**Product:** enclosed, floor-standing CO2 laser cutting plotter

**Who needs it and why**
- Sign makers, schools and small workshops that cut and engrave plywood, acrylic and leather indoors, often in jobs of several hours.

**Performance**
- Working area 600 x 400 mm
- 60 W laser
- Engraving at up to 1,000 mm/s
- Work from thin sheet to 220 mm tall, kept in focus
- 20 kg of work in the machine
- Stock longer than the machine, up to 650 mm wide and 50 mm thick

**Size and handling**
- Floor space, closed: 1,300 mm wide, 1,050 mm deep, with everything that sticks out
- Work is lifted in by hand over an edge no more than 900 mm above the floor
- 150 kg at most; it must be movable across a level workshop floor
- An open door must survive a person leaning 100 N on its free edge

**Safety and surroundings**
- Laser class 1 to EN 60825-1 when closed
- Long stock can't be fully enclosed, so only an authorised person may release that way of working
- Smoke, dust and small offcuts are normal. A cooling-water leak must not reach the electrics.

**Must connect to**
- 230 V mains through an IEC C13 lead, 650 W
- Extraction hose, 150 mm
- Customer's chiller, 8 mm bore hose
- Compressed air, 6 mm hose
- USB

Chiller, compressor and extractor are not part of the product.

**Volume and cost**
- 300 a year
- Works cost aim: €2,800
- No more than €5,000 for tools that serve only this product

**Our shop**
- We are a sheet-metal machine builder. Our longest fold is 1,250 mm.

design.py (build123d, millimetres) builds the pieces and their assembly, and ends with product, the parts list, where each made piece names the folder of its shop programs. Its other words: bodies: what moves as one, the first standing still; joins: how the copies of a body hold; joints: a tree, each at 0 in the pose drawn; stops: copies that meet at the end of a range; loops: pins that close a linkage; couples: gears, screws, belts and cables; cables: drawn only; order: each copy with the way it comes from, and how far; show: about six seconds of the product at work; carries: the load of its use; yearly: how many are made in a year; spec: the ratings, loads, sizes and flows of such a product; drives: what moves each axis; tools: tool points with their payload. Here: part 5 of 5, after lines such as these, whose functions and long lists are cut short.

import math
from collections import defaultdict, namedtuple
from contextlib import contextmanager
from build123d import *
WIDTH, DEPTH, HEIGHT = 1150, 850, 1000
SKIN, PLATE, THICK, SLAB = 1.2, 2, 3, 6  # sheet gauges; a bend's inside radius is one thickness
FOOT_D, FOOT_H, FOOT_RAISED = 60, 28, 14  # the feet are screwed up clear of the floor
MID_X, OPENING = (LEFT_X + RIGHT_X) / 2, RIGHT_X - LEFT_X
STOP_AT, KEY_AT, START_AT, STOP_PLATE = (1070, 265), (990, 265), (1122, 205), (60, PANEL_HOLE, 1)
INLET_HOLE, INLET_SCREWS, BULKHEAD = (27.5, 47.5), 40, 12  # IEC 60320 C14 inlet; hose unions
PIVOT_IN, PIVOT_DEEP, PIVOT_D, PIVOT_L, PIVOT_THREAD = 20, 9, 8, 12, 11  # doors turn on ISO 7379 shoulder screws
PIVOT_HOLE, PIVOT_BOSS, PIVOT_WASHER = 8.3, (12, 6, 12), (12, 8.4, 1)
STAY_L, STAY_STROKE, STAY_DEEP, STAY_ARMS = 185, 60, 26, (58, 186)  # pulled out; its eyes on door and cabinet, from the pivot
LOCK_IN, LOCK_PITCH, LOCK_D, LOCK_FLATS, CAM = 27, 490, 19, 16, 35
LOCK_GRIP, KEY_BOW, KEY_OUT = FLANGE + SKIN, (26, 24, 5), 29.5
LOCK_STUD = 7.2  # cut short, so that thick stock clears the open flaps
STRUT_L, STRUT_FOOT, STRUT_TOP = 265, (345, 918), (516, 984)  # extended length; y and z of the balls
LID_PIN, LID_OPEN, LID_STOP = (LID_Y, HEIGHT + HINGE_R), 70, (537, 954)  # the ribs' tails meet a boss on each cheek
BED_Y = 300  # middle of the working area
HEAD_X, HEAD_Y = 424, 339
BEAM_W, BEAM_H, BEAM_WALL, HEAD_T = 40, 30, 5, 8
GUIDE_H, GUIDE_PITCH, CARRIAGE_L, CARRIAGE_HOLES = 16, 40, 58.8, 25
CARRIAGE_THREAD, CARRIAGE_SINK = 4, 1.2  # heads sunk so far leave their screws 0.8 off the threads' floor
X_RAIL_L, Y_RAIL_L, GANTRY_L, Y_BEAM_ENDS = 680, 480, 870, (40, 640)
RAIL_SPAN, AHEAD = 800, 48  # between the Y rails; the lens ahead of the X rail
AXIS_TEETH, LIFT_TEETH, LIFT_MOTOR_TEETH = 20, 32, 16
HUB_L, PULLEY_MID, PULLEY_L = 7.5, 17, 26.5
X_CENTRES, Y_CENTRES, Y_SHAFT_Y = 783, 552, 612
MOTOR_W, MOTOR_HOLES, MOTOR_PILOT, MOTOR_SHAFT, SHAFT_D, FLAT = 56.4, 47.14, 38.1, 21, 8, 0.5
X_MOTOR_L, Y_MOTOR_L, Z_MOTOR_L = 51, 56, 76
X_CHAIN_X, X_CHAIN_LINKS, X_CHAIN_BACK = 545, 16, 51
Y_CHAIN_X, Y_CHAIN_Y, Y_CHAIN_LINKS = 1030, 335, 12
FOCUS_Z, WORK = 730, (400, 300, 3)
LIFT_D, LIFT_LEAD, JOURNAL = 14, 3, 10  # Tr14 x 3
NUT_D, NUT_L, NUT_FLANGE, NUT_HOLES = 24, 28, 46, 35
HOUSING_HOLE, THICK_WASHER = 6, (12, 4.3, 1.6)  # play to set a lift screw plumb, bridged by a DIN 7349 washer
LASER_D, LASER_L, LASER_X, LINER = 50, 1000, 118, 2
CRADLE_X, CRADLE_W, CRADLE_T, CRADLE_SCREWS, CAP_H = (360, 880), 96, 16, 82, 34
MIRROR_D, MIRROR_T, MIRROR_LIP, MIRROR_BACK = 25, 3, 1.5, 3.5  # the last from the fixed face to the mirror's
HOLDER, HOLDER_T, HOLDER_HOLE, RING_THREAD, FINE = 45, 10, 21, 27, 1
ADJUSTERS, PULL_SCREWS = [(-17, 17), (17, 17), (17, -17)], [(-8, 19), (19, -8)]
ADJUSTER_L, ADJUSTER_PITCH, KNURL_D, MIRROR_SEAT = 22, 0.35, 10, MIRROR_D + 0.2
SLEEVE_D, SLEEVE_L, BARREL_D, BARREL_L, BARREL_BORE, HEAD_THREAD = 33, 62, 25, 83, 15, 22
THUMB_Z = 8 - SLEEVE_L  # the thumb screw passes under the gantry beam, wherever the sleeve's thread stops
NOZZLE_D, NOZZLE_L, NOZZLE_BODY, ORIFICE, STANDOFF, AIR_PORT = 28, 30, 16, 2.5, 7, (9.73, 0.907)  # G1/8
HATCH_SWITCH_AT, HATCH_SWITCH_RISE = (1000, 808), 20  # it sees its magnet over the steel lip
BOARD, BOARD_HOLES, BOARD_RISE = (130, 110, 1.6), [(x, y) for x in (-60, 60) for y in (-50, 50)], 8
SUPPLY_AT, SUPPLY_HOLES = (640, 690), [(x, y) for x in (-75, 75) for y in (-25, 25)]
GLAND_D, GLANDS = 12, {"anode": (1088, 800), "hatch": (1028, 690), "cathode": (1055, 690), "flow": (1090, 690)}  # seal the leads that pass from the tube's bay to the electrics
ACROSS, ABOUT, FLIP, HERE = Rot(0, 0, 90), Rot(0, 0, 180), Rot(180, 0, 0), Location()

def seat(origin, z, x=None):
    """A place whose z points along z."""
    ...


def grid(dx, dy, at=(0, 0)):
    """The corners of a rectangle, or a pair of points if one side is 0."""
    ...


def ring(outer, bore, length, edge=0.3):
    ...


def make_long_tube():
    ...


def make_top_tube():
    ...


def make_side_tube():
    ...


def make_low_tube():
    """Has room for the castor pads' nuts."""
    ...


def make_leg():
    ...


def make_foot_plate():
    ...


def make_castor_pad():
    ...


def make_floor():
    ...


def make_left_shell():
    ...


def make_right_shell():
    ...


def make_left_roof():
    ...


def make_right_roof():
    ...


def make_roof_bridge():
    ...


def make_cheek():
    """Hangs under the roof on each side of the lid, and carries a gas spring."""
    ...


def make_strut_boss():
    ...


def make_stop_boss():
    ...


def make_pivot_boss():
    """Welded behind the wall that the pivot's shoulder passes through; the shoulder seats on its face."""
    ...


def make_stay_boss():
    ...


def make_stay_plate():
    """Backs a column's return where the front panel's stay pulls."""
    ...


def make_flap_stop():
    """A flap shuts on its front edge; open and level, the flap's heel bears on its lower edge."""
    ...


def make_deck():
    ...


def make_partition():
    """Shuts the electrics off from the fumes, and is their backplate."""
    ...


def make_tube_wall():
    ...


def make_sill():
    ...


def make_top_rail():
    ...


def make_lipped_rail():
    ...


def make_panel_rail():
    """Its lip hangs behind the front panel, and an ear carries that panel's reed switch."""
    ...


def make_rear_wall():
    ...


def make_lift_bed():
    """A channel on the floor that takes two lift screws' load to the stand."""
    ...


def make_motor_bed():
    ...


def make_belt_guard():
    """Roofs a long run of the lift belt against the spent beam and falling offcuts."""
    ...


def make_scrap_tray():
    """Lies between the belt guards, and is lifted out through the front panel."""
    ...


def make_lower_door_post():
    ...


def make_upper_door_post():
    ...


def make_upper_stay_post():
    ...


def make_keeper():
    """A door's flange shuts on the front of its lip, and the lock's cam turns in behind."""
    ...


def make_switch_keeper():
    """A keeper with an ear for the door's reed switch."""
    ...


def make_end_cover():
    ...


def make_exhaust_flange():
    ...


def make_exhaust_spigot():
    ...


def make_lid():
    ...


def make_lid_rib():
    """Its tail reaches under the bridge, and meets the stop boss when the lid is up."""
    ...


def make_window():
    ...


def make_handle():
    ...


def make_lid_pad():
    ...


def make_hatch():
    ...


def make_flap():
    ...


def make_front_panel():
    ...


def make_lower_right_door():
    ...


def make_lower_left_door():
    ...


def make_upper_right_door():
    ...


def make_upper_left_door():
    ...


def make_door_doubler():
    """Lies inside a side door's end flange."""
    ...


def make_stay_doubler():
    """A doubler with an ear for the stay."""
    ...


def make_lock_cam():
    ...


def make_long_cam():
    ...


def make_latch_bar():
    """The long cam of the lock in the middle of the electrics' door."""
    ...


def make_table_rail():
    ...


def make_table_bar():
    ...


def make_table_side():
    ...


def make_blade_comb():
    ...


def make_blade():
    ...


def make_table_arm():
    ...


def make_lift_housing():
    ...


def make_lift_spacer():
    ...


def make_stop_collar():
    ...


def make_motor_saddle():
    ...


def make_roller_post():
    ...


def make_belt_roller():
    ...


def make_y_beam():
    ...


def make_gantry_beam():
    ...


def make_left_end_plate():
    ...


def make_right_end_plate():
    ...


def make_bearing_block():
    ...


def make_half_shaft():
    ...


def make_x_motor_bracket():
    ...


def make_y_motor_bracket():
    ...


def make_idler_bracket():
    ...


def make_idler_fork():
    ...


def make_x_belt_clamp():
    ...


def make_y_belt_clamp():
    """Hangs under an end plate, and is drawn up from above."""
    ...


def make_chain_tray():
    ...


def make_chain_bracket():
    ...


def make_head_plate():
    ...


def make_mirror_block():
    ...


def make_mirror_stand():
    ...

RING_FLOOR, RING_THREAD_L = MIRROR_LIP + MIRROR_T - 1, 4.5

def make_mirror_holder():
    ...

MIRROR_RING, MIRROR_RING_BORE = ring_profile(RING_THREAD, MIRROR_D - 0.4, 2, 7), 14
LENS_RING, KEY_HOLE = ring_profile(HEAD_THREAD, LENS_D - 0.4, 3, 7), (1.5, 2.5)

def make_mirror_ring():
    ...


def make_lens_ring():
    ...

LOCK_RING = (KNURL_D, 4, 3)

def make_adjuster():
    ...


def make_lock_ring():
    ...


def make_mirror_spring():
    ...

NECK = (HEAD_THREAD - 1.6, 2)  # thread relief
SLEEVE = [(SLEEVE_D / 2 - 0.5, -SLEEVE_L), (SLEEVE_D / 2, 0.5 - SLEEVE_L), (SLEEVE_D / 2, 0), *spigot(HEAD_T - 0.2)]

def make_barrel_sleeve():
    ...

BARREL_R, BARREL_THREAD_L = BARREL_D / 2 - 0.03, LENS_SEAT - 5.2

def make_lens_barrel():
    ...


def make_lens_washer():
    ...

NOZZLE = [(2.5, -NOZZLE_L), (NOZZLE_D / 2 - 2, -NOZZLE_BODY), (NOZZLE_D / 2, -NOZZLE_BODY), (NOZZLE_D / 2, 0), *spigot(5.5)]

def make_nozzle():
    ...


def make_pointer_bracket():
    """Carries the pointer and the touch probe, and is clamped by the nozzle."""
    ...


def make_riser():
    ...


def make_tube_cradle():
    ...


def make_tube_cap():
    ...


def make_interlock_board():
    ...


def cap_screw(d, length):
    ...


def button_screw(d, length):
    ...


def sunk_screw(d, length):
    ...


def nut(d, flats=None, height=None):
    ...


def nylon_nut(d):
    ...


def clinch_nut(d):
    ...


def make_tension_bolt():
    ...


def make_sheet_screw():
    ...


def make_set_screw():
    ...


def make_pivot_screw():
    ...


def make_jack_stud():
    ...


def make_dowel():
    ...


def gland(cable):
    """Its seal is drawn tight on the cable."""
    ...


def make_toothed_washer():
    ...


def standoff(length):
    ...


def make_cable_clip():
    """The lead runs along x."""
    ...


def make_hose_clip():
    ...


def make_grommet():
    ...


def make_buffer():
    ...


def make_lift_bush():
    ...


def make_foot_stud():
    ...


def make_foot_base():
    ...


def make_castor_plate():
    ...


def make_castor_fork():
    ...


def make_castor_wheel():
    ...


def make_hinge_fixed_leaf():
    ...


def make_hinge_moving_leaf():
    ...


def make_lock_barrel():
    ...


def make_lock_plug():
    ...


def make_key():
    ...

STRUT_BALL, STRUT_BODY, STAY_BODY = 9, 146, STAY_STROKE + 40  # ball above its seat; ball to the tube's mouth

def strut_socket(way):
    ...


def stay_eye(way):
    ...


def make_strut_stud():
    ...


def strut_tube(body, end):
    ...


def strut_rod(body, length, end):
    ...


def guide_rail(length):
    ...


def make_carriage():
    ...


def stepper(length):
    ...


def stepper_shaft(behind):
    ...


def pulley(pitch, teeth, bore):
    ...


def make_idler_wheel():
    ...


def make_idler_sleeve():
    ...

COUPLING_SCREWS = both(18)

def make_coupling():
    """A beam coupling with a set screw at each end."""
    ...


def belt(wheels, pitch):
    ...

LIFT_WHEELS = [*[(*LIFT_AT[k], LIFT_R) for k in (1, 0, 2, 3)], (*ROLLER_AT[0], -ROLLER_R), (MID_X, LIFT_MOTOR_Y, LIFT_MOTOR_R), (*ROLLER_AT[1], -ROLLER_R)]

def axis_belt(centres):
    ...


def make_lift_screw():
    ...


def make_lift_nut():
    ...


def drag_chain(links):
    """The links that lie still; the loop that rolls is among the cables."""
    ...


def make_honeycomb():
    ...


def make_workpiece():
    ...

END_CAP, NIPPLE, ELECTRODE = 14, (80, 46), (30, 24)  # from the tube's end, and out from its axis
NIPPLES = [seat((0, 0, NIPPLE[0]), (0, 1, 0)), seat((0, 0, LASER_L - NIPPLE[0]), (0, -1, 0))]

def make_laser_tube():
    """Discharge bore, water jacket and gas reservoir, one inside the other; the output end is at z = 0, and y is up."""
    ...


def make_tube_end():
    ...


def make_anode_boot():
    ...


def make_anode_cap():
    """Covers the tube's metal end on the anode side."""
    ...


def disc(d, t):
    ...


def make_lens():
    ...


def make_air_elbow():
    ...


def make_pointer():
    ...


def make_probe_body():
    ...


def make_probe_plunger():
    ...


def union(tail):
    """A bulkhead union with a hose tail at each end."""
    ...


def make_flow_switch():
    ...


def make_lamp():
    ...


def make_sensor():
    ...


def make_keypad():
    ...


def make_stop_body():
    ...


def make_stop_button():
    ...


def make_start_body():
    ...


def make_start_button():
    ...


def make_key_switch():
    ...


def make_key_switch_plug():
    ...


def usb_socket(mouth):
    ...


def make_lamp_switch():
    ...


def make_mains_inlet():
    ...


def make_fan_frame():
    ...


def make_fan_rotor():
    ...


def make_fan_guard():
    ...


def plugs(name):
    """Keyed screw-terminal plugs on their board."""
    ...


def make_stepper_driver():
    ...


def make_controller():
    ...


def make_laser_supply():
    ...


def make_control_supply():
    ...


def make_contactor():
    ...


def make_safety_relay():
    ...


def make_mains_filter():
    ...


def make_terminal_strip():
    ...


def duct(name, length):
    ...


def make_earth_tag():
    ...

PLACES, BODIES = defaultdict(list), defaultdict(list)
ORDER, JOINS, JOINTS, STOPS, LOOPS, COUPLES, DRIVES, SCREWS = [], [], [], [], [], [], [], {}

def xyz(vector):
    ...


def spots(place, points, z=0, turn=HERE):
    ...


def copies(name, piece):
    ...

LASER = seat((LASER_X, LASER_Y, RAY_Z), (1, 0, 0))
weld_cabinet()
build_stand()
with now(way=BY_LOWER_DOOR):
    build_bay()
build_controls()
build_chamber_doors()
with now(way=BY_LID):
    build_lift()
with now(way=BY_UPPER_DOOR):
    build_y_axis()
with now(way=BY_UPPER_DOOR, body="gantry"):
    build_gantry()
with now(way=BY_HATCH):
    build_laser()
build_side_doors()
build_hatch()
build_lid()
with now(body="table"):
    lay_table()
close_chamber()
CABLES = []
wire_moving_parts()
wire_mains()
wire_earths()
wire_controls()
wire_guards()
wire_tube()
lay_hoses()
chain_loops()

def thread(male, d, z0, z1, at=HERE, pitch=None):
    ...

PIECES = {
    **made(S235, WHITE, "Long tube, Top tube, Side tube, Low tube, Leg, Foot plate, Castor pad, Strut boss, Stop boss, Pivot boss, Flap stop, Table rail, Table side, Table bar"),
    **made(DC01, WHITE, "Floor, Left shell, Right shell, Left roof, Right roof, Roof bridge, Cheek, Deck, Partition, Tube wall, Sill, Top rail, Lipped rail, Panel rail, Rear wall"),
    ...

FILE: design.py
THREADS = {
    "Pivot screw": [thread(True, 6, 0, -PIVOT_THREAD)],
    **dict.fromkeys(("Gland", "Anode gland"), [thread(True, GLAND_D, 0, -8, pitch=1.5)]),
    "Gland nut": [thread(False, GLAND_D, 0, 5, pitch=1.5)],
    "Probe body": [thread(True, 8, 0, -16)],
    **{name: [thread(True, 3, 0, -6), thread(False, 3, length, length - 6)] for name, length in (("Standoff", BOARD_RISE), ("Long standoff", HATCH_SWITCH_RISE))},
    "Buffer": [thread(True, 4, 0, -8)],
    "Foot stud": [thread(True, 12, FOOT_H, FOOT_H + 80)],
    "Weld nut": [thread(False, 12, 0, 10)],
    "Coupling": [thread(False, 4, 10, SHAFT_D / 2, seat((0, 0, z), (1, 0, 0))) for z in COUPLING_SCREWS],
    "Strut stud": [thread(True, 6, 0, -10)],
    "Lock barrel": [thread(True, LOCK_D, 0, -16, pitch=FINE)],
    "Lock nut": [thread(False, LOCK_D, 0, 3, pitch=FINE)],
    "Lock plug": [thread(True, 6, 0.2 - LOCK_GRIP - THICK, -LOCK_GRIP - LOCK_STUD)],
    "Panel nut": [thread(False, 22, 0, 5, pitch=1.5)],
    **dict.fromkeys(("Stop body", "Start body", "Key switch", "Bridge switch", "USB A socket", "USB B socket", "Lamp switch"), [thread(True, 22, 0, -14, pitch=1.5)]),
    **dict.fromkeys(("Air union", "Water union"), [thread(True, BULKHEAD, 0, -9)]),
    **dict.fromkeys(("X carriage", "Y carriage"), [thread(False, 3, 0, -CARRIAGE_THREAD, at) for at in spots(HERE, grid(CARRIAGE_HOLES, CARRIAGE_HOLES), GUIDE_H)]),
    **{name: [thread(False, 4, bore / 2 + 5, bore / 2, seat((0, 0, HUB_L / 2), (1, 0, 0)))] for name, bore in (("Axis pulley", SHAFT_D), ("Lift motor pulley", SHAFT_D), ("Lift pulley", JOURNAL))},
    "Lift nut": [thread(False, 4, SLAB, 0, at) for at in spots(HERE, grid(0, NUT_HOLES))],
    "Control supply": [thread(False, 4, 0, 5, at) for at in spots(HERE, SUPPLY_HOLES)],
    "Pointer": [thread(True, 10, 0, -7, pitch=0.75)],
    "Air elbow": [thread(True, AIR_PORT[0], 0, -5.5, pitch=AIR_PORT[1])],
    "Adjuster": [thread(True, 4, ADJUSTER_L - 2, 0, pitch=ADJUSTER_PITCH)],
    "Lock ring": [thread(False, 4, 0, LOCK_RING[2], pitch=ADJUSTER_PITCH)],
    "Mirror holder": [thread(False, RING_THREAD, HOLDER_T, HOLDER_T - RING_THREAD_L, pitch=FINE), *[thread(False, 4, HOLDER_T, 0, at, ADJUSTER_PITCH) for at in spots(HERE, ADJUSTERS)]],
    "Mirror ring": [thread(True, RING_THREAD, MIRROR_RING[-1][1], MIRROR_RING[1][1], pitch=FINE)],
    "Lens ring": [thread(True, HEAD_THREAD, LENS_RING[-1][1], LENS_RING[1][1], pitch=FINE)],
    "Lens barrel": [thread(False, HEAD_THREAD, 0, BARREL_THREAD_L, pitch=FINE)],
    "Nozzle": [thread(True, HEAD_THREAD, NECK[1], NOZZLE[-1][1], pitch=FINE)],
    "Barrel sleeve": [thread(True, HEAD_THREAD, NECK[1], SLEEVE[-1][1], pitch=FINE), thread(False, 4, SLEEVE_D / 2, BARREL_D / 2, seat((0, 0, THUMB_Z), (-1, 0, 0)), ADJUSTER_PITCH)],
    "Head plate": [thread(False, HEAD_THREAD, 0, HEAD_T, Pos(0, -AHEAD), FINE)],
}
for piece, threads in THREADS.items():
    PIECES[piece]["threads"] = threads

if __name__ == "__main__":
    assembly = Compound(children=[
        *copies("Floor", make_floor()),  # Floor
        *copies("Lift bed", make_lift_bed()),  # Lift bed
        *copies("Clinch nut M4", clinch_nut(4)),  # Clinch nut M4
        *copies("Motor bed", make_motor_bed()),  # Motor bed
        *copies("Belt guard", make_belt_guard()),  # Belt guard
        *copies("Clinch nut M5", clinch_nut(5)),  # Clinch nut M5
        *copies("Left shell", make_left_shell()),  # Left shell
        *copies("Right shell", make_right_shell()),  # Right shell
        *copies("Stay plate", make_stay_plate()),  # Stay plate
        *copies("Pivot boss", make_pivot_boss()),  # Pivot boss
        *copies("Flap stop", make_flap_stop()),  # Flap stop
        *copies("Partition", make_partition()),  # Partition
        *copies("Clinch nut M3", clinch_nut(3)),  # Clinch nut M3
        *copies("Lower door post", make_lower_door_post()),  # Lower door post
        *copies("Keeper", make_keeper()),  # Keeper
        *copies("Switch keeper", make_switch_keeper()),  # Switch keeper
        *copies("Deck", make_deck()),  # Deck
        *copies("Clinch nut M6", clinch_nut(6)),  # Clinch nut M6
        *copies("Sill", make_sill()),  # Sill
        *copies("Lipped rail", make_lipped_rail()),  # Lipped rail
        *copies("Top rail", make_top_rail()),  # Top rail
        *copies("Panel rail", make_panel_rail()),  # Panel rail
        *copies("Rear wall", make_rear_wall()),  # Rear wall
        *copies("Upper door post", make_upper_door_post()),  # Upper door post
        *copies("Upper stay post", make_upper_stay_post()),  # Upper stay post
        *copies("Tube wall", make_tube_wall()),  # Tube wall
        *copies("Cheek", make_cheek()),  # Cheek
        *copies("Strut boss", make_strut_boss()),  # Strut boss
        *copies("Stop boss", make_stop_boss()),  # Stop boss
        *copies("Left roof", make_left_roof()),  # Left roof
        *copies("Right roof", make_right_roof()),  # Right roof
        *copies("Roof bridge", make_roof_bridge()),  # Roof bridge
        *copies("Low tube", make_low_tube()),  # Low tube
        *copies("Leg", make_leg()),  # Leg
        *copies("Side tube", make_side_tube()),  # Side tube
        *copies("Long tube", make_long_tube()),  # Long tube
        *copies("Top tube", make_top_tube()),  # Top tube
        *copies("Foot plate", make_foot_plate()),  # Foot plate
        *copies("Weld nut", nut(12, 19, 10)),  # Weld nut
        *copies("Castor pad", make_castor_pad()),  # Castor pad
        *copies("Thin nut M12", nut(12)),  # Thin nut M12
        *copies("Foot stud", make_foot_stud()),  # Foot stud
        *copies("Foot base", make_foot_base()),  # Foot base
        *copies("Castor plate", make_castor_plate()),  # Castor plate
        *copies("Castor fork", make_castor_fork()),  # Castor fork
        *copies("Castor wheel", make_castor_wheel()),  # Castor wheel
        *copies("Button screw M6x10", button_screw(6, 10)),  # Button screw M6x10
        *copies("Cap screw M8x16", cap_screw(8, 16)),  # Cap screw M8x16
        *copies("Nylon nut M8", nylon_nut(8)),  # Nylon nut M8
        *copies("Grommet", make_grommet()),  # Grommet
        *copies("Gland", gland(3)),  # Gland
        *copies("Anode gland", gland(6)),  # Anode gland
        *copies("Gland nut", nut(GLAND_D, 17, 5)),  # Gland nut
        *copies("Control supply", make_control_supply()),  # Control supply
        *copies("Cap screw M4x6", cap_screw(4, 6)),  # Cap screw M4x6
        *copies("Limit sensor", make_sensor()),  # Limit sensor
        *copies("Cap screw M3x12", cap_screw(3, 12)),  # Cap screw M3x12
        *copies("Nut M3", nut(3)),  # Nut M3
        *copies("Earth tag", make_earth_tag()),  # Earth tag
        *copies("Toothed washer", make_toothed_washer()),  # Toothed washer
        *copies("Cap screw M4x8", cap_screw(4, 8)),  # Cap screw M4x8
        *copies("Water union", union(8)),  # Water union
        *copies("Air union", union(4.5)),  # Air union
        *copies("Hose clip", make_hose_clip()),  # Hose clip
        *copies("Mains inlet", make_mains_inlet()),  # Mains inlet
        *copies("Cap screw M3x8", cap_screw(3, 8)),  # Cap screw M3x8
        *copies("USB B socket", usb_socket((8.5, 8))),  # USB B socket
        *copies("USB A socket", usb_socket((13, 5.7))),  # USB A socket
        *copies("Lamp switch", make_lamp_switch()),  # Lamp switch
        *copies("Panel nut", nut(22, 27, 5)),  # Panel nut
        *copies("Standoff", standoff(BOARD_RISE)),  # Standoff
        *copies("Interlock board", make_interlock_board()),  # Interlock board
        *copies("Cap screw M3x6", cap_screw(3, 6)),  # Cap screw M3x6
        *copies("Stepper driver", make_stepper_driver()),  # Stepper driver
        *copies("Stepper driver plugs", plugs("Stepper driver")),  # Stepper driver plugs
        *copies("Controller", make_controller()),  # Controller
        *copies("Controller plugs", plugs("Controller")),  # Controller plugs
        *copies("Laser supply", make_laser_supply()),  # Laser supply
        *copies("Laser supply plugs", plugs("Laser supply")),  # Laser supply plugs
        *copies("Contactor", make_contactor()),  # Contactor
        *copies("Safety relay", make_safety_relay()),  # Safety relay
        *copies("Mains filter", make_mains_filter()),  # Mains filter
        *copies("Terminal strip", make_terminal_strip()),  # Terminal strip
        *copies("Long duct", duct("Long duct", 700)),  # Long duct
        *copies("Short duct", duct("Short duct", 170)),  # Short duct
        *copies("Reed switch", make_sensor()),  # Reed switch
        *copies("Cap screw M3x10", cap_screw(3, 10)),  # Cap screw M3x10
        *copies("Long standoff", standoff(HATCH_SWITCH_RISE)),  # Long standoff
        *copies("Flow switch", make_flow_switch()),  # Flow switch
        *copies("Cable clip", make_cable_clip()),  # Cable clip
        *copies("Lamp", make_lamp()),  # Lamp
        *copies("Sheet screw", make_sheet_screw()),  # Sheet screw
        *copies("Keypad", make_keypad()),  # Keypad
        *copies("Stop body", make_stop_body()),  # Stop body
        *copies("Stop button", make_stop_button()),  # Stop button
        *copies("Stop plate", ring(*STOP_PLATE, 0)),  # Stop plate
        *copies("Start body", make_start_body()),  # Start body
        *copies("Start button", make_start_button()),  # Start button
        *copies("Key switch", make_key_switch()),  # Key switch
        *copies("Key switch plug", make_key_switch_plug()),  # Key switch plug
        *copies("Bridge switch", make_key_switch()),  # Bridge switch
        *copies("Bridge switch plug", make_key_switch_plug()),  # Bridge switch plug
        *copies("Key", make_key()),  # Key
        *copies("Lift housing", make_lift_housing()),  # Lift housing
        *copies("Thick washer", ring(*THICK_WASHER, 0)),  # Thick washer
        *copies("Cap screw M4x16", cap_screw(4, 16)),  # Cap screw M4x16
        *copies("Bearing 6000 outer", ring(26, 15.2, 8)),  # Bearing 6000 outer
        *copies("Bearing 6000 inner", ring(15.1, 10, 8, 0)),  # Bearing 6000 inner
        *copies("Lift screw", make_lift_screw()),  # Lift screw
        *copies("Lift nut", make_lift_nut()),  # Lift nut
        *copies("Lift pulley", pulley(5, LIFT_TEETH, JOURNAL)),  # Lift pulley
        *copies("Set screw", make_set_screw()),  # Set screw
        *copies("Lift spacer", make_lift_spacer()),  # Lift spacer
        *copies("Table arm", make_table_arm()),  # Table arm
        *copies("Cap screw M4x12", cap_screw(4, 12)),  # Cap screw M4x12
        *copies("Stop collar", make_stop_collar()),  # Stop collar
        *copies("Roller post", make_roller_post()),  # Roller post
        *copies("Belt roller", make_belt_roller()),  # Belt roller
        *copies("Bearing 608 outer", ring(22, 12.6, 7)),  # Bearing 608 outer
        *copies("Bearing 608 inner", ring(12.5, 8, 7, 0)),  # Bearing 608 inner
        *copies("Washer M5", ring(10, 5.3, 1, 0)),  # Washer M5
        *copies("Cap screw M5x55", cap_screw(5, 55)),  # Cap screw M5x55
        *copies("Nylon nut M5", nylon_nut(5)),  # Nylon nut M5
        *copies("Motor saddle", make_motor_saddle()),  # Motor saddle
        *copies("Z motor", stepper(Z_MOTOR_L)),  # Z motor
        *copies("Z motor shaft", stepper_shaft(Z_MOTOR_L - 1)),  # Z motor shaft
        *copies("Cap screw M5x16", cap_screw(5, 16)),  # Cap screw M5x16
        *copies("Lift motor pulley", pulley(5, LIFT_MOTOR_TEETH, SHAFT_D)),  # Lift motor pulley
        *copies("Cap screw M5x8", cap_screw(5, 8)),  # Cap screw M5x8
        *copies("Lift belt", belt(LIFT_WHEELS, 5)),  # Lift belt
        *copies("Scrap tray", make_scrap_tray()),  # Scrap tray
        *copies("Table side", make_table_side()),  # Table side
        *copies("Table rail", make_table_rail()),  # Table rail
        *copies("Table bar", make_table_bar()),  # Table bar
        *copies("Blade comb", make_blade_comb()),  # Blade comb
        *copies("Cap screw M5x10", cap_screw(5, 10)),  # Cap screw M5x10
        *copies("Y beam", make_y_beam()),  # Y beam
        *copies("Lift bush", make_lift_bush()),  # Lift bush
        *copies("Dowel", make_dowel()),  # Dowel
        *copies("Y rail", guide_rail(Y_RAIL_L)),  # Y rail
        *copies("Y carriage", make_carriage()),  # Y carriage
        *copies("Buffer", make_buffer()),  # Buffer
        *copies("Bearing block", make_bearing_block()),  # Bearing block
        *copies("Cap screw M4x25", cap_screw(4, 25)),  # Cap screw M4x25
        *copies("Half shaft", make_half_shaft()),  # Half shaft
        *copies("Axis pulley", pulley(3, AXIS_TEETH, SHAFT_D)),  # Axis pulley
        *copies("Coupling", make_coupling()),  # Coupling
        *copies("Cap screw M6x12", cap_screw(6, 12)),  # Cap screw M6x12
        *copies("Idler bracket", make_idler_bracket()),  # Idler bracket
        *copies("Tension bolt", make_tension_bolt()),  # Tension bolt
        *copies("Nut M4", nut(4)),  # Nut M4
        *copies("Idler fork", make_idler_fork()),  # Idler fork
        *copies("Idler wheel", make_idler_wheel()),  # Idler wheel
        *copies("Idler sleeve", make_idler_sleeve()),  # Idler sleeve
        *copies("Cap screw M5x30", cap_screw(5, 30)),  # Cap screw M5x30
        *copies("Y belt", axis_belt(Y_CENTRES)),  # Y belt
        *copies("Home sensor", make_sensor()),  # Home sensor
        *copies("Y motor bracket", make_y_motor_bracket()),  # Y motor bracket
        *copies("Y motor", stepper(Y_MOTOR_L)),  # Y motor
        *copies("Y motor shaft", stepper_shaft(Y_MOTOR_L + MOTOR_SHAFT)),  # Y motor shaft
        *copies("Left end plate", make_left_end_plate()),  # Left end plate
        *copies("Mirror stand", make_mirror_stand()),  # Mirror stand
        *copies("Sunk screw M4x16", sunk_screw(4, 16)),  # Sunk screw M4x16
        *copies("Mirror holder", make_mirror_holder()),  # Mirror holder
        *copies("Mirror", disc(MIRROR_D, MIRROR_T)),  # Mirror
        *copies("Mirror ring", make_mirror_ring()),  # Mirror ring
        *copies("Lock ring", make_lock_ring()),  # Lock ring
        *copies("Adjuster", make_adjuster()),  # Adjuster
        *copies("Mirror spring", make_mirror_spring()),  # Mirror spring
        *copies("Cap screw M3x25", cap_screw(3, 25)),  # Cap screw M3x25
        *copies("Right end plate", make_right_end_plate()),  # Right end plate
        *copies("Sunk screw M3x10", sunk_screw(3, 10)),  # Sunk screw M3x10
        *copies("Gantry beam", make_gantry_beam()),  # Gantry beam
        *copies("X rail", guide_rail(X_RAIL_L)),  # X rail
        *copies("X carriage", make_carriage()),  # X carriage
        *copies("Chain tray", make_chain_tray()),  # Chain tray
        *copies("X chain", drag_chain(X_CHAIN_LINKS)),  # X chain
        *copies("Cap screw M5x12", cap_screw(5, 12)),  # Cap screw M5x12
        *copies("X motor bracket", make_x_motor_bracket()),  # X motor bracket
        *copies("X motor", stepper(X_MOTOR_L)),  # X motor
        *copies("X motor shaft", stepper_shaft(X_MOTOR_L - 1)),  # X motor shaft
        *copies("Head plate", make_head_plate()),  # Head plate
        *copies("Mirror block", make_mirror_block()),  # Mirror block
        *copies("Barrel sleeve", make_barrel_sleeve()),  # Barrel sleeve
        *copies("Lens barrel", make_lens_barrel()),  # Lens barrel
        *copies("Lens", make_lens()),  # Lens
        *copies("Lens washer", make_lens_washer()),  # Lens washer
        *copies("Lens ring", make_lens_ring()),  # Lens ring
        *copies("Pointer bracket", make_pointer_bracket()),  # Pointer bracket
        *copies("Pointer", make_pointer()),  # Pointer
        *copies("Pointer nut", nut(10, 16, 5)),  # Pointer nut
        *copies("Probe body", make_probe_body()),  # Probe body
        *copies("Probe plunger", make_probe_plunger()),  # Probe plunger
        *copies("Thin nut M8", nut(8, height=4)),  # Thin nut M8
        *copies("Nozzle", make_nozzle()),  # Nozzle
        *copies("Air elbow", make_air_elbow()),  # Air elbow
        *copies("Sunk screw M3x8", sunk_screw(3, 8)),  # Sunk screw M3x8
        *copies("Chain bracket", make_chain_bracket()),  # Chain bracket
        *copies("Chain end", drag_chain(1)),  # Chain end
        *copies("X belt", axis_belt(X_CENTRES)),  # X belt
        *copies("X belt clamp", make_x_belt_clamp()),  # X belt clamp
        *copies("Washer M3", ring(7, 3.2, 0.5, 0)),  # Washer M3
        *copies("Y belt clamp", make_y_belt_clamp()),  # Y belt clamp
        *copies("Y chain", drag_chain(Y_CHAIN_LINKS)),  # Y chain
        *copies("Riser", make_riser()),  # Riser
        *copies("Tube cradle", make_tube_cradle()),  # Tube cradle
        *copies("Jack stud", make_jack_stud()),  # Jack stud
        *copies("Nut M6", nut(6)),  # Nut M6
        *copies("Laser tube", make_laser_tube()),  # Laser tube
        *copies("Tube end", make_tube_end()),  # Tube end
        *copies("Anode boot", make_anode_boot()),  # Anode boot
        *copies("Anode cap", make_anode_cap()),  # Anode cap
        *copies("Tube liner", ring(LASER_D + 2 * LINER, LASER_D, CRADLE_T, 0)),  # Tube liner
        *copies("Tube cap", make_tube_cap()),  # Tube cap
        *copies("Cap screw M4x20", cap_screw(4, 20)),  # Cap screw M4x20
        *copies("Lower right door", make_lower_right_door()),  # Lower right door
        *copies("Door doubler", make_door_doubler()),  # Door doubler
        *copies("Stay doubler", make_stay_doubler()),  # Stay doubler
        *copies("Stay boss", make_stay_boss()),  # Stay boss
        *copies("Stay rod", strut_rod(STAY_BODY, STAY_L, stay_eye)),  # Stay rod
        *copies("Stay tube", strut_tube(STAY_BODY, stay_eye)),  # Stay tube
        *copies("Pivot washer", ring(*PIVOT_WASHER, 0)),  # Pivot washer
        *copies("Earth stud", disc(4, 10)),  # Earth stud
        *copies("Lock barrel", make_lock_barrel()),  # Lock barrel
        *copies("Lock plug", make_lock_plug()),  # Lock plug
        *copies("Lock nut", nut(LOCK_D, 22, 3)),  # Lock nut
        *copies("Fan frame", make_fan_frame()),  # Fan frame
        *copies("Fan rotor", make_fan_rotor()),  # Fan rotor
        *copies("Fan guard", make_fan_guard()),  # Fan guard
        *copies("Button screw M4x35", button_screw(4, 35)),  # Button screw M4x35
        *copies("Latch bar", make_latch_bar()),  # Latch bar
        *copies("Long cam", make_long_cam()),  # Long cam
        *copies("Thin nut M6", nut(6, height=3.2)),  # Thin nut M6
        *copies("Nylon nut M6", nylon_nut(6)),  # Nylon nut M6
        *copies("Upper left door", make_upper_left_door()),  # Upper left door
        *copies("Lock cam", make_lock_cam()),  # Lock cam
        *copies("Upper right door", make_upper_right_door()),  # Upper right door
        *copies("Hatch", make_hatch()),  # Hatch
        *copies("Magnet", disc(10, 5)),  # Magnet
        *copies("Hinge fixed leaf", make_hinge_fixed_leaf()),  # Hinge fixed leaf
        *copies("Hinge moving leaf", make_hinge_moving_leaf()),  # Hinge moving leaf
        *copies("Button screw M4x8", button_screw(4, 8)),  # Button screw M4x8
        *copies("Lid pad", make_lid_pad()),  # Lid pad
        *copies("Strut stud", make_strut_stud()),  # Strut stud
        *copies("Lid", make_lid()),  # Lid
        *copies("Lid rib", make_lid_rib()),  # Lid rib
        *copies("Window stud", disc(4, 12)),  # Window stud
        *copies("Window", make_window()),  # Window
        *copies("Washer M4", ring(9, 4.3, 0.8, 0)),  # Washer M4
        *copies("Nylon nut M4", nylon_nut(4)),  # Nylon nut M4
        *copies("Handle", make_handle()),  # Handle
        *copies("Strut rod", strut_rod(STRUT_BODY, STRUT_L, strut_socket)),  # Strut rod
        *copies("Strut tube", strut_tube(STRUT_BODY, strut_socket)),  # Strut tube
        *copies("Blade", make_blade()),  # Blade
        *copies("Honeycomb", make_honeycomb()),  # Honeycomb
        *copies("Workpiece", make_workpiece()),  # Workpiece
        *copies("Lower left door", make_lower_left_door()),  # Lower left door
        *copies("Flap", make_flap()),  # Flap
        *copies("Pivot screw", make_pivot_screw()),  # Pivot screw
        *copies("Front panel", make_front_panel()),  # Front panel
        *copies("End cover", make_end_cover()),  # End cover
        *copies("Exhaust flange", make_exhaust_flange()),  # Exhaust flange
        *copies("Exhaust spigot", make_exhaust_spigot()),  # Exhaust spigot
    ])

CUT = [(-60, -120), (260, -120), (260, 60), (-60, 60), (-60, -120)]
COOLING = {"of": "water", "bar": 0.5, "bore": 4, **{end: xyz((LASER * at * Pos(0, 0, NIPPLE[1] - 2)).position) for end, at in zip(("out", "in"), NIPPLES)}}
product = {
    "name": "CO2 laser cutting plotter 600 x 400, 60 W",
    "yearly": 300,
    "pieces": PIECES,
    "bodies": dict(BODIES),
    "joins": JOINS,
    "joints": JOINTS,
    "stops": STOPS,
    "loops": LOOPS,
    "couples": COUPLES,
    # Peak forces are the holding torques through pulley or screws; rated ones are what the steppers keep at full speed.
    "drives": DRIVES,
    "tools": [{"on": "Nozzle-1", "at": xyz((HEAD_X, HEAD_Y, FOCUS_Z)), "payload_kg": 0}, {"on": "Honeycomb-1", "at": xyz((MID_X, BED_Y, FOCUS_Z - WORK[2])), "payload_kg": 20}],
    # 230 V, 3 A: inlet with switch and 5 A fuse, filter, contactor (12 A), terminal strip. The start button pulls the contactor in,
    #   and its own contact holds it; the stop button or a mains failure drops it, and both supplies and all drives stay off until
    #   start is pressed again. Mains leads have three cores. The earth wire has its own screw in the partition, and straps bond both
    #   right doors, the hatch and both end covers.
    # 25 kV, 22 mA at most: laser supply, fed through the key switch and the safety relay; red lead to the anode, black lead back from the cathode.
    # 24 V, 8.8 A: control supply to the three drivers (4.2 A a phase at most, about 1.7 A each from the rail) and to the interlock
    #   board, whose 2 A fuse feeds controller and keypad, both fans, the safety relay, the flow relay, and the lamp through its switch.
    # 5 V, 40 mA: the board's regulator to the pointer, through both chains.
    # Motors, 2.8 A a phase, no brakes or encoders: X on driver 1 through the Y chain, Y on driver 2 along the tube wall, Z on driver 3
    #   through the partition. Step and direction come from the controller.
    # Sensors: X home through the Y chain, Y home and both Z limits to the controller's inputs. The touch probe's lead runs through both
    #   chains to the Z plug: work of any thickness stops the table before it reaches the nozzle.
    # Guards: lid, hatch, both flaps, front panel, lower left door and both upper doors each have a reed switch with two contacts, in
    #   two chains, one to each channel of the safety relay; the flow switch works a relay on the board. Two of the safety relay's make
    #   contacts cut both poles of the laser supply's mains, and the third lies in series with the flow relay's in its protection input.
    #   The break contact and the flow relay's second one go to the controller's door and water inputs: it halts the job and its axes, and
    #   goes on only when start is pressed on the keypad. For long stock, the second key switch bridges the flaps' switches alone, in each chain:
    #   their plugs are JST PH with 4 and 5 pins, and those of the other six guards XH with 4, so that no other guard can be bridged.
    "cables": CABLES,
    "order": ORDER,
    "show": [
        {"move": {"lid": LID_OPEN, "Z": -150}, "seconds": 1.2},
        {"move": {"Z": 0}, "seconds": 1.2},
        {"move": {"X": 380, "Y": 150}, "seconds": 0.8},
        *[{"move": {"X": x, "Y": y}, "seconds": 0.6, "steady": True} for x, y in CUT],
        {"move": {"lid": 0, "X": 0, "Y": 0}, "seconds": 1},
    ],
    "carries": [{"on": ["Honeycomb-1"], "newtons": 200}],
    "spec": {"size": [None, WIDTH, HEIGHT], "grams": 120000, "volts": 230, "watts": 650, "flows": [COOLING]},
}
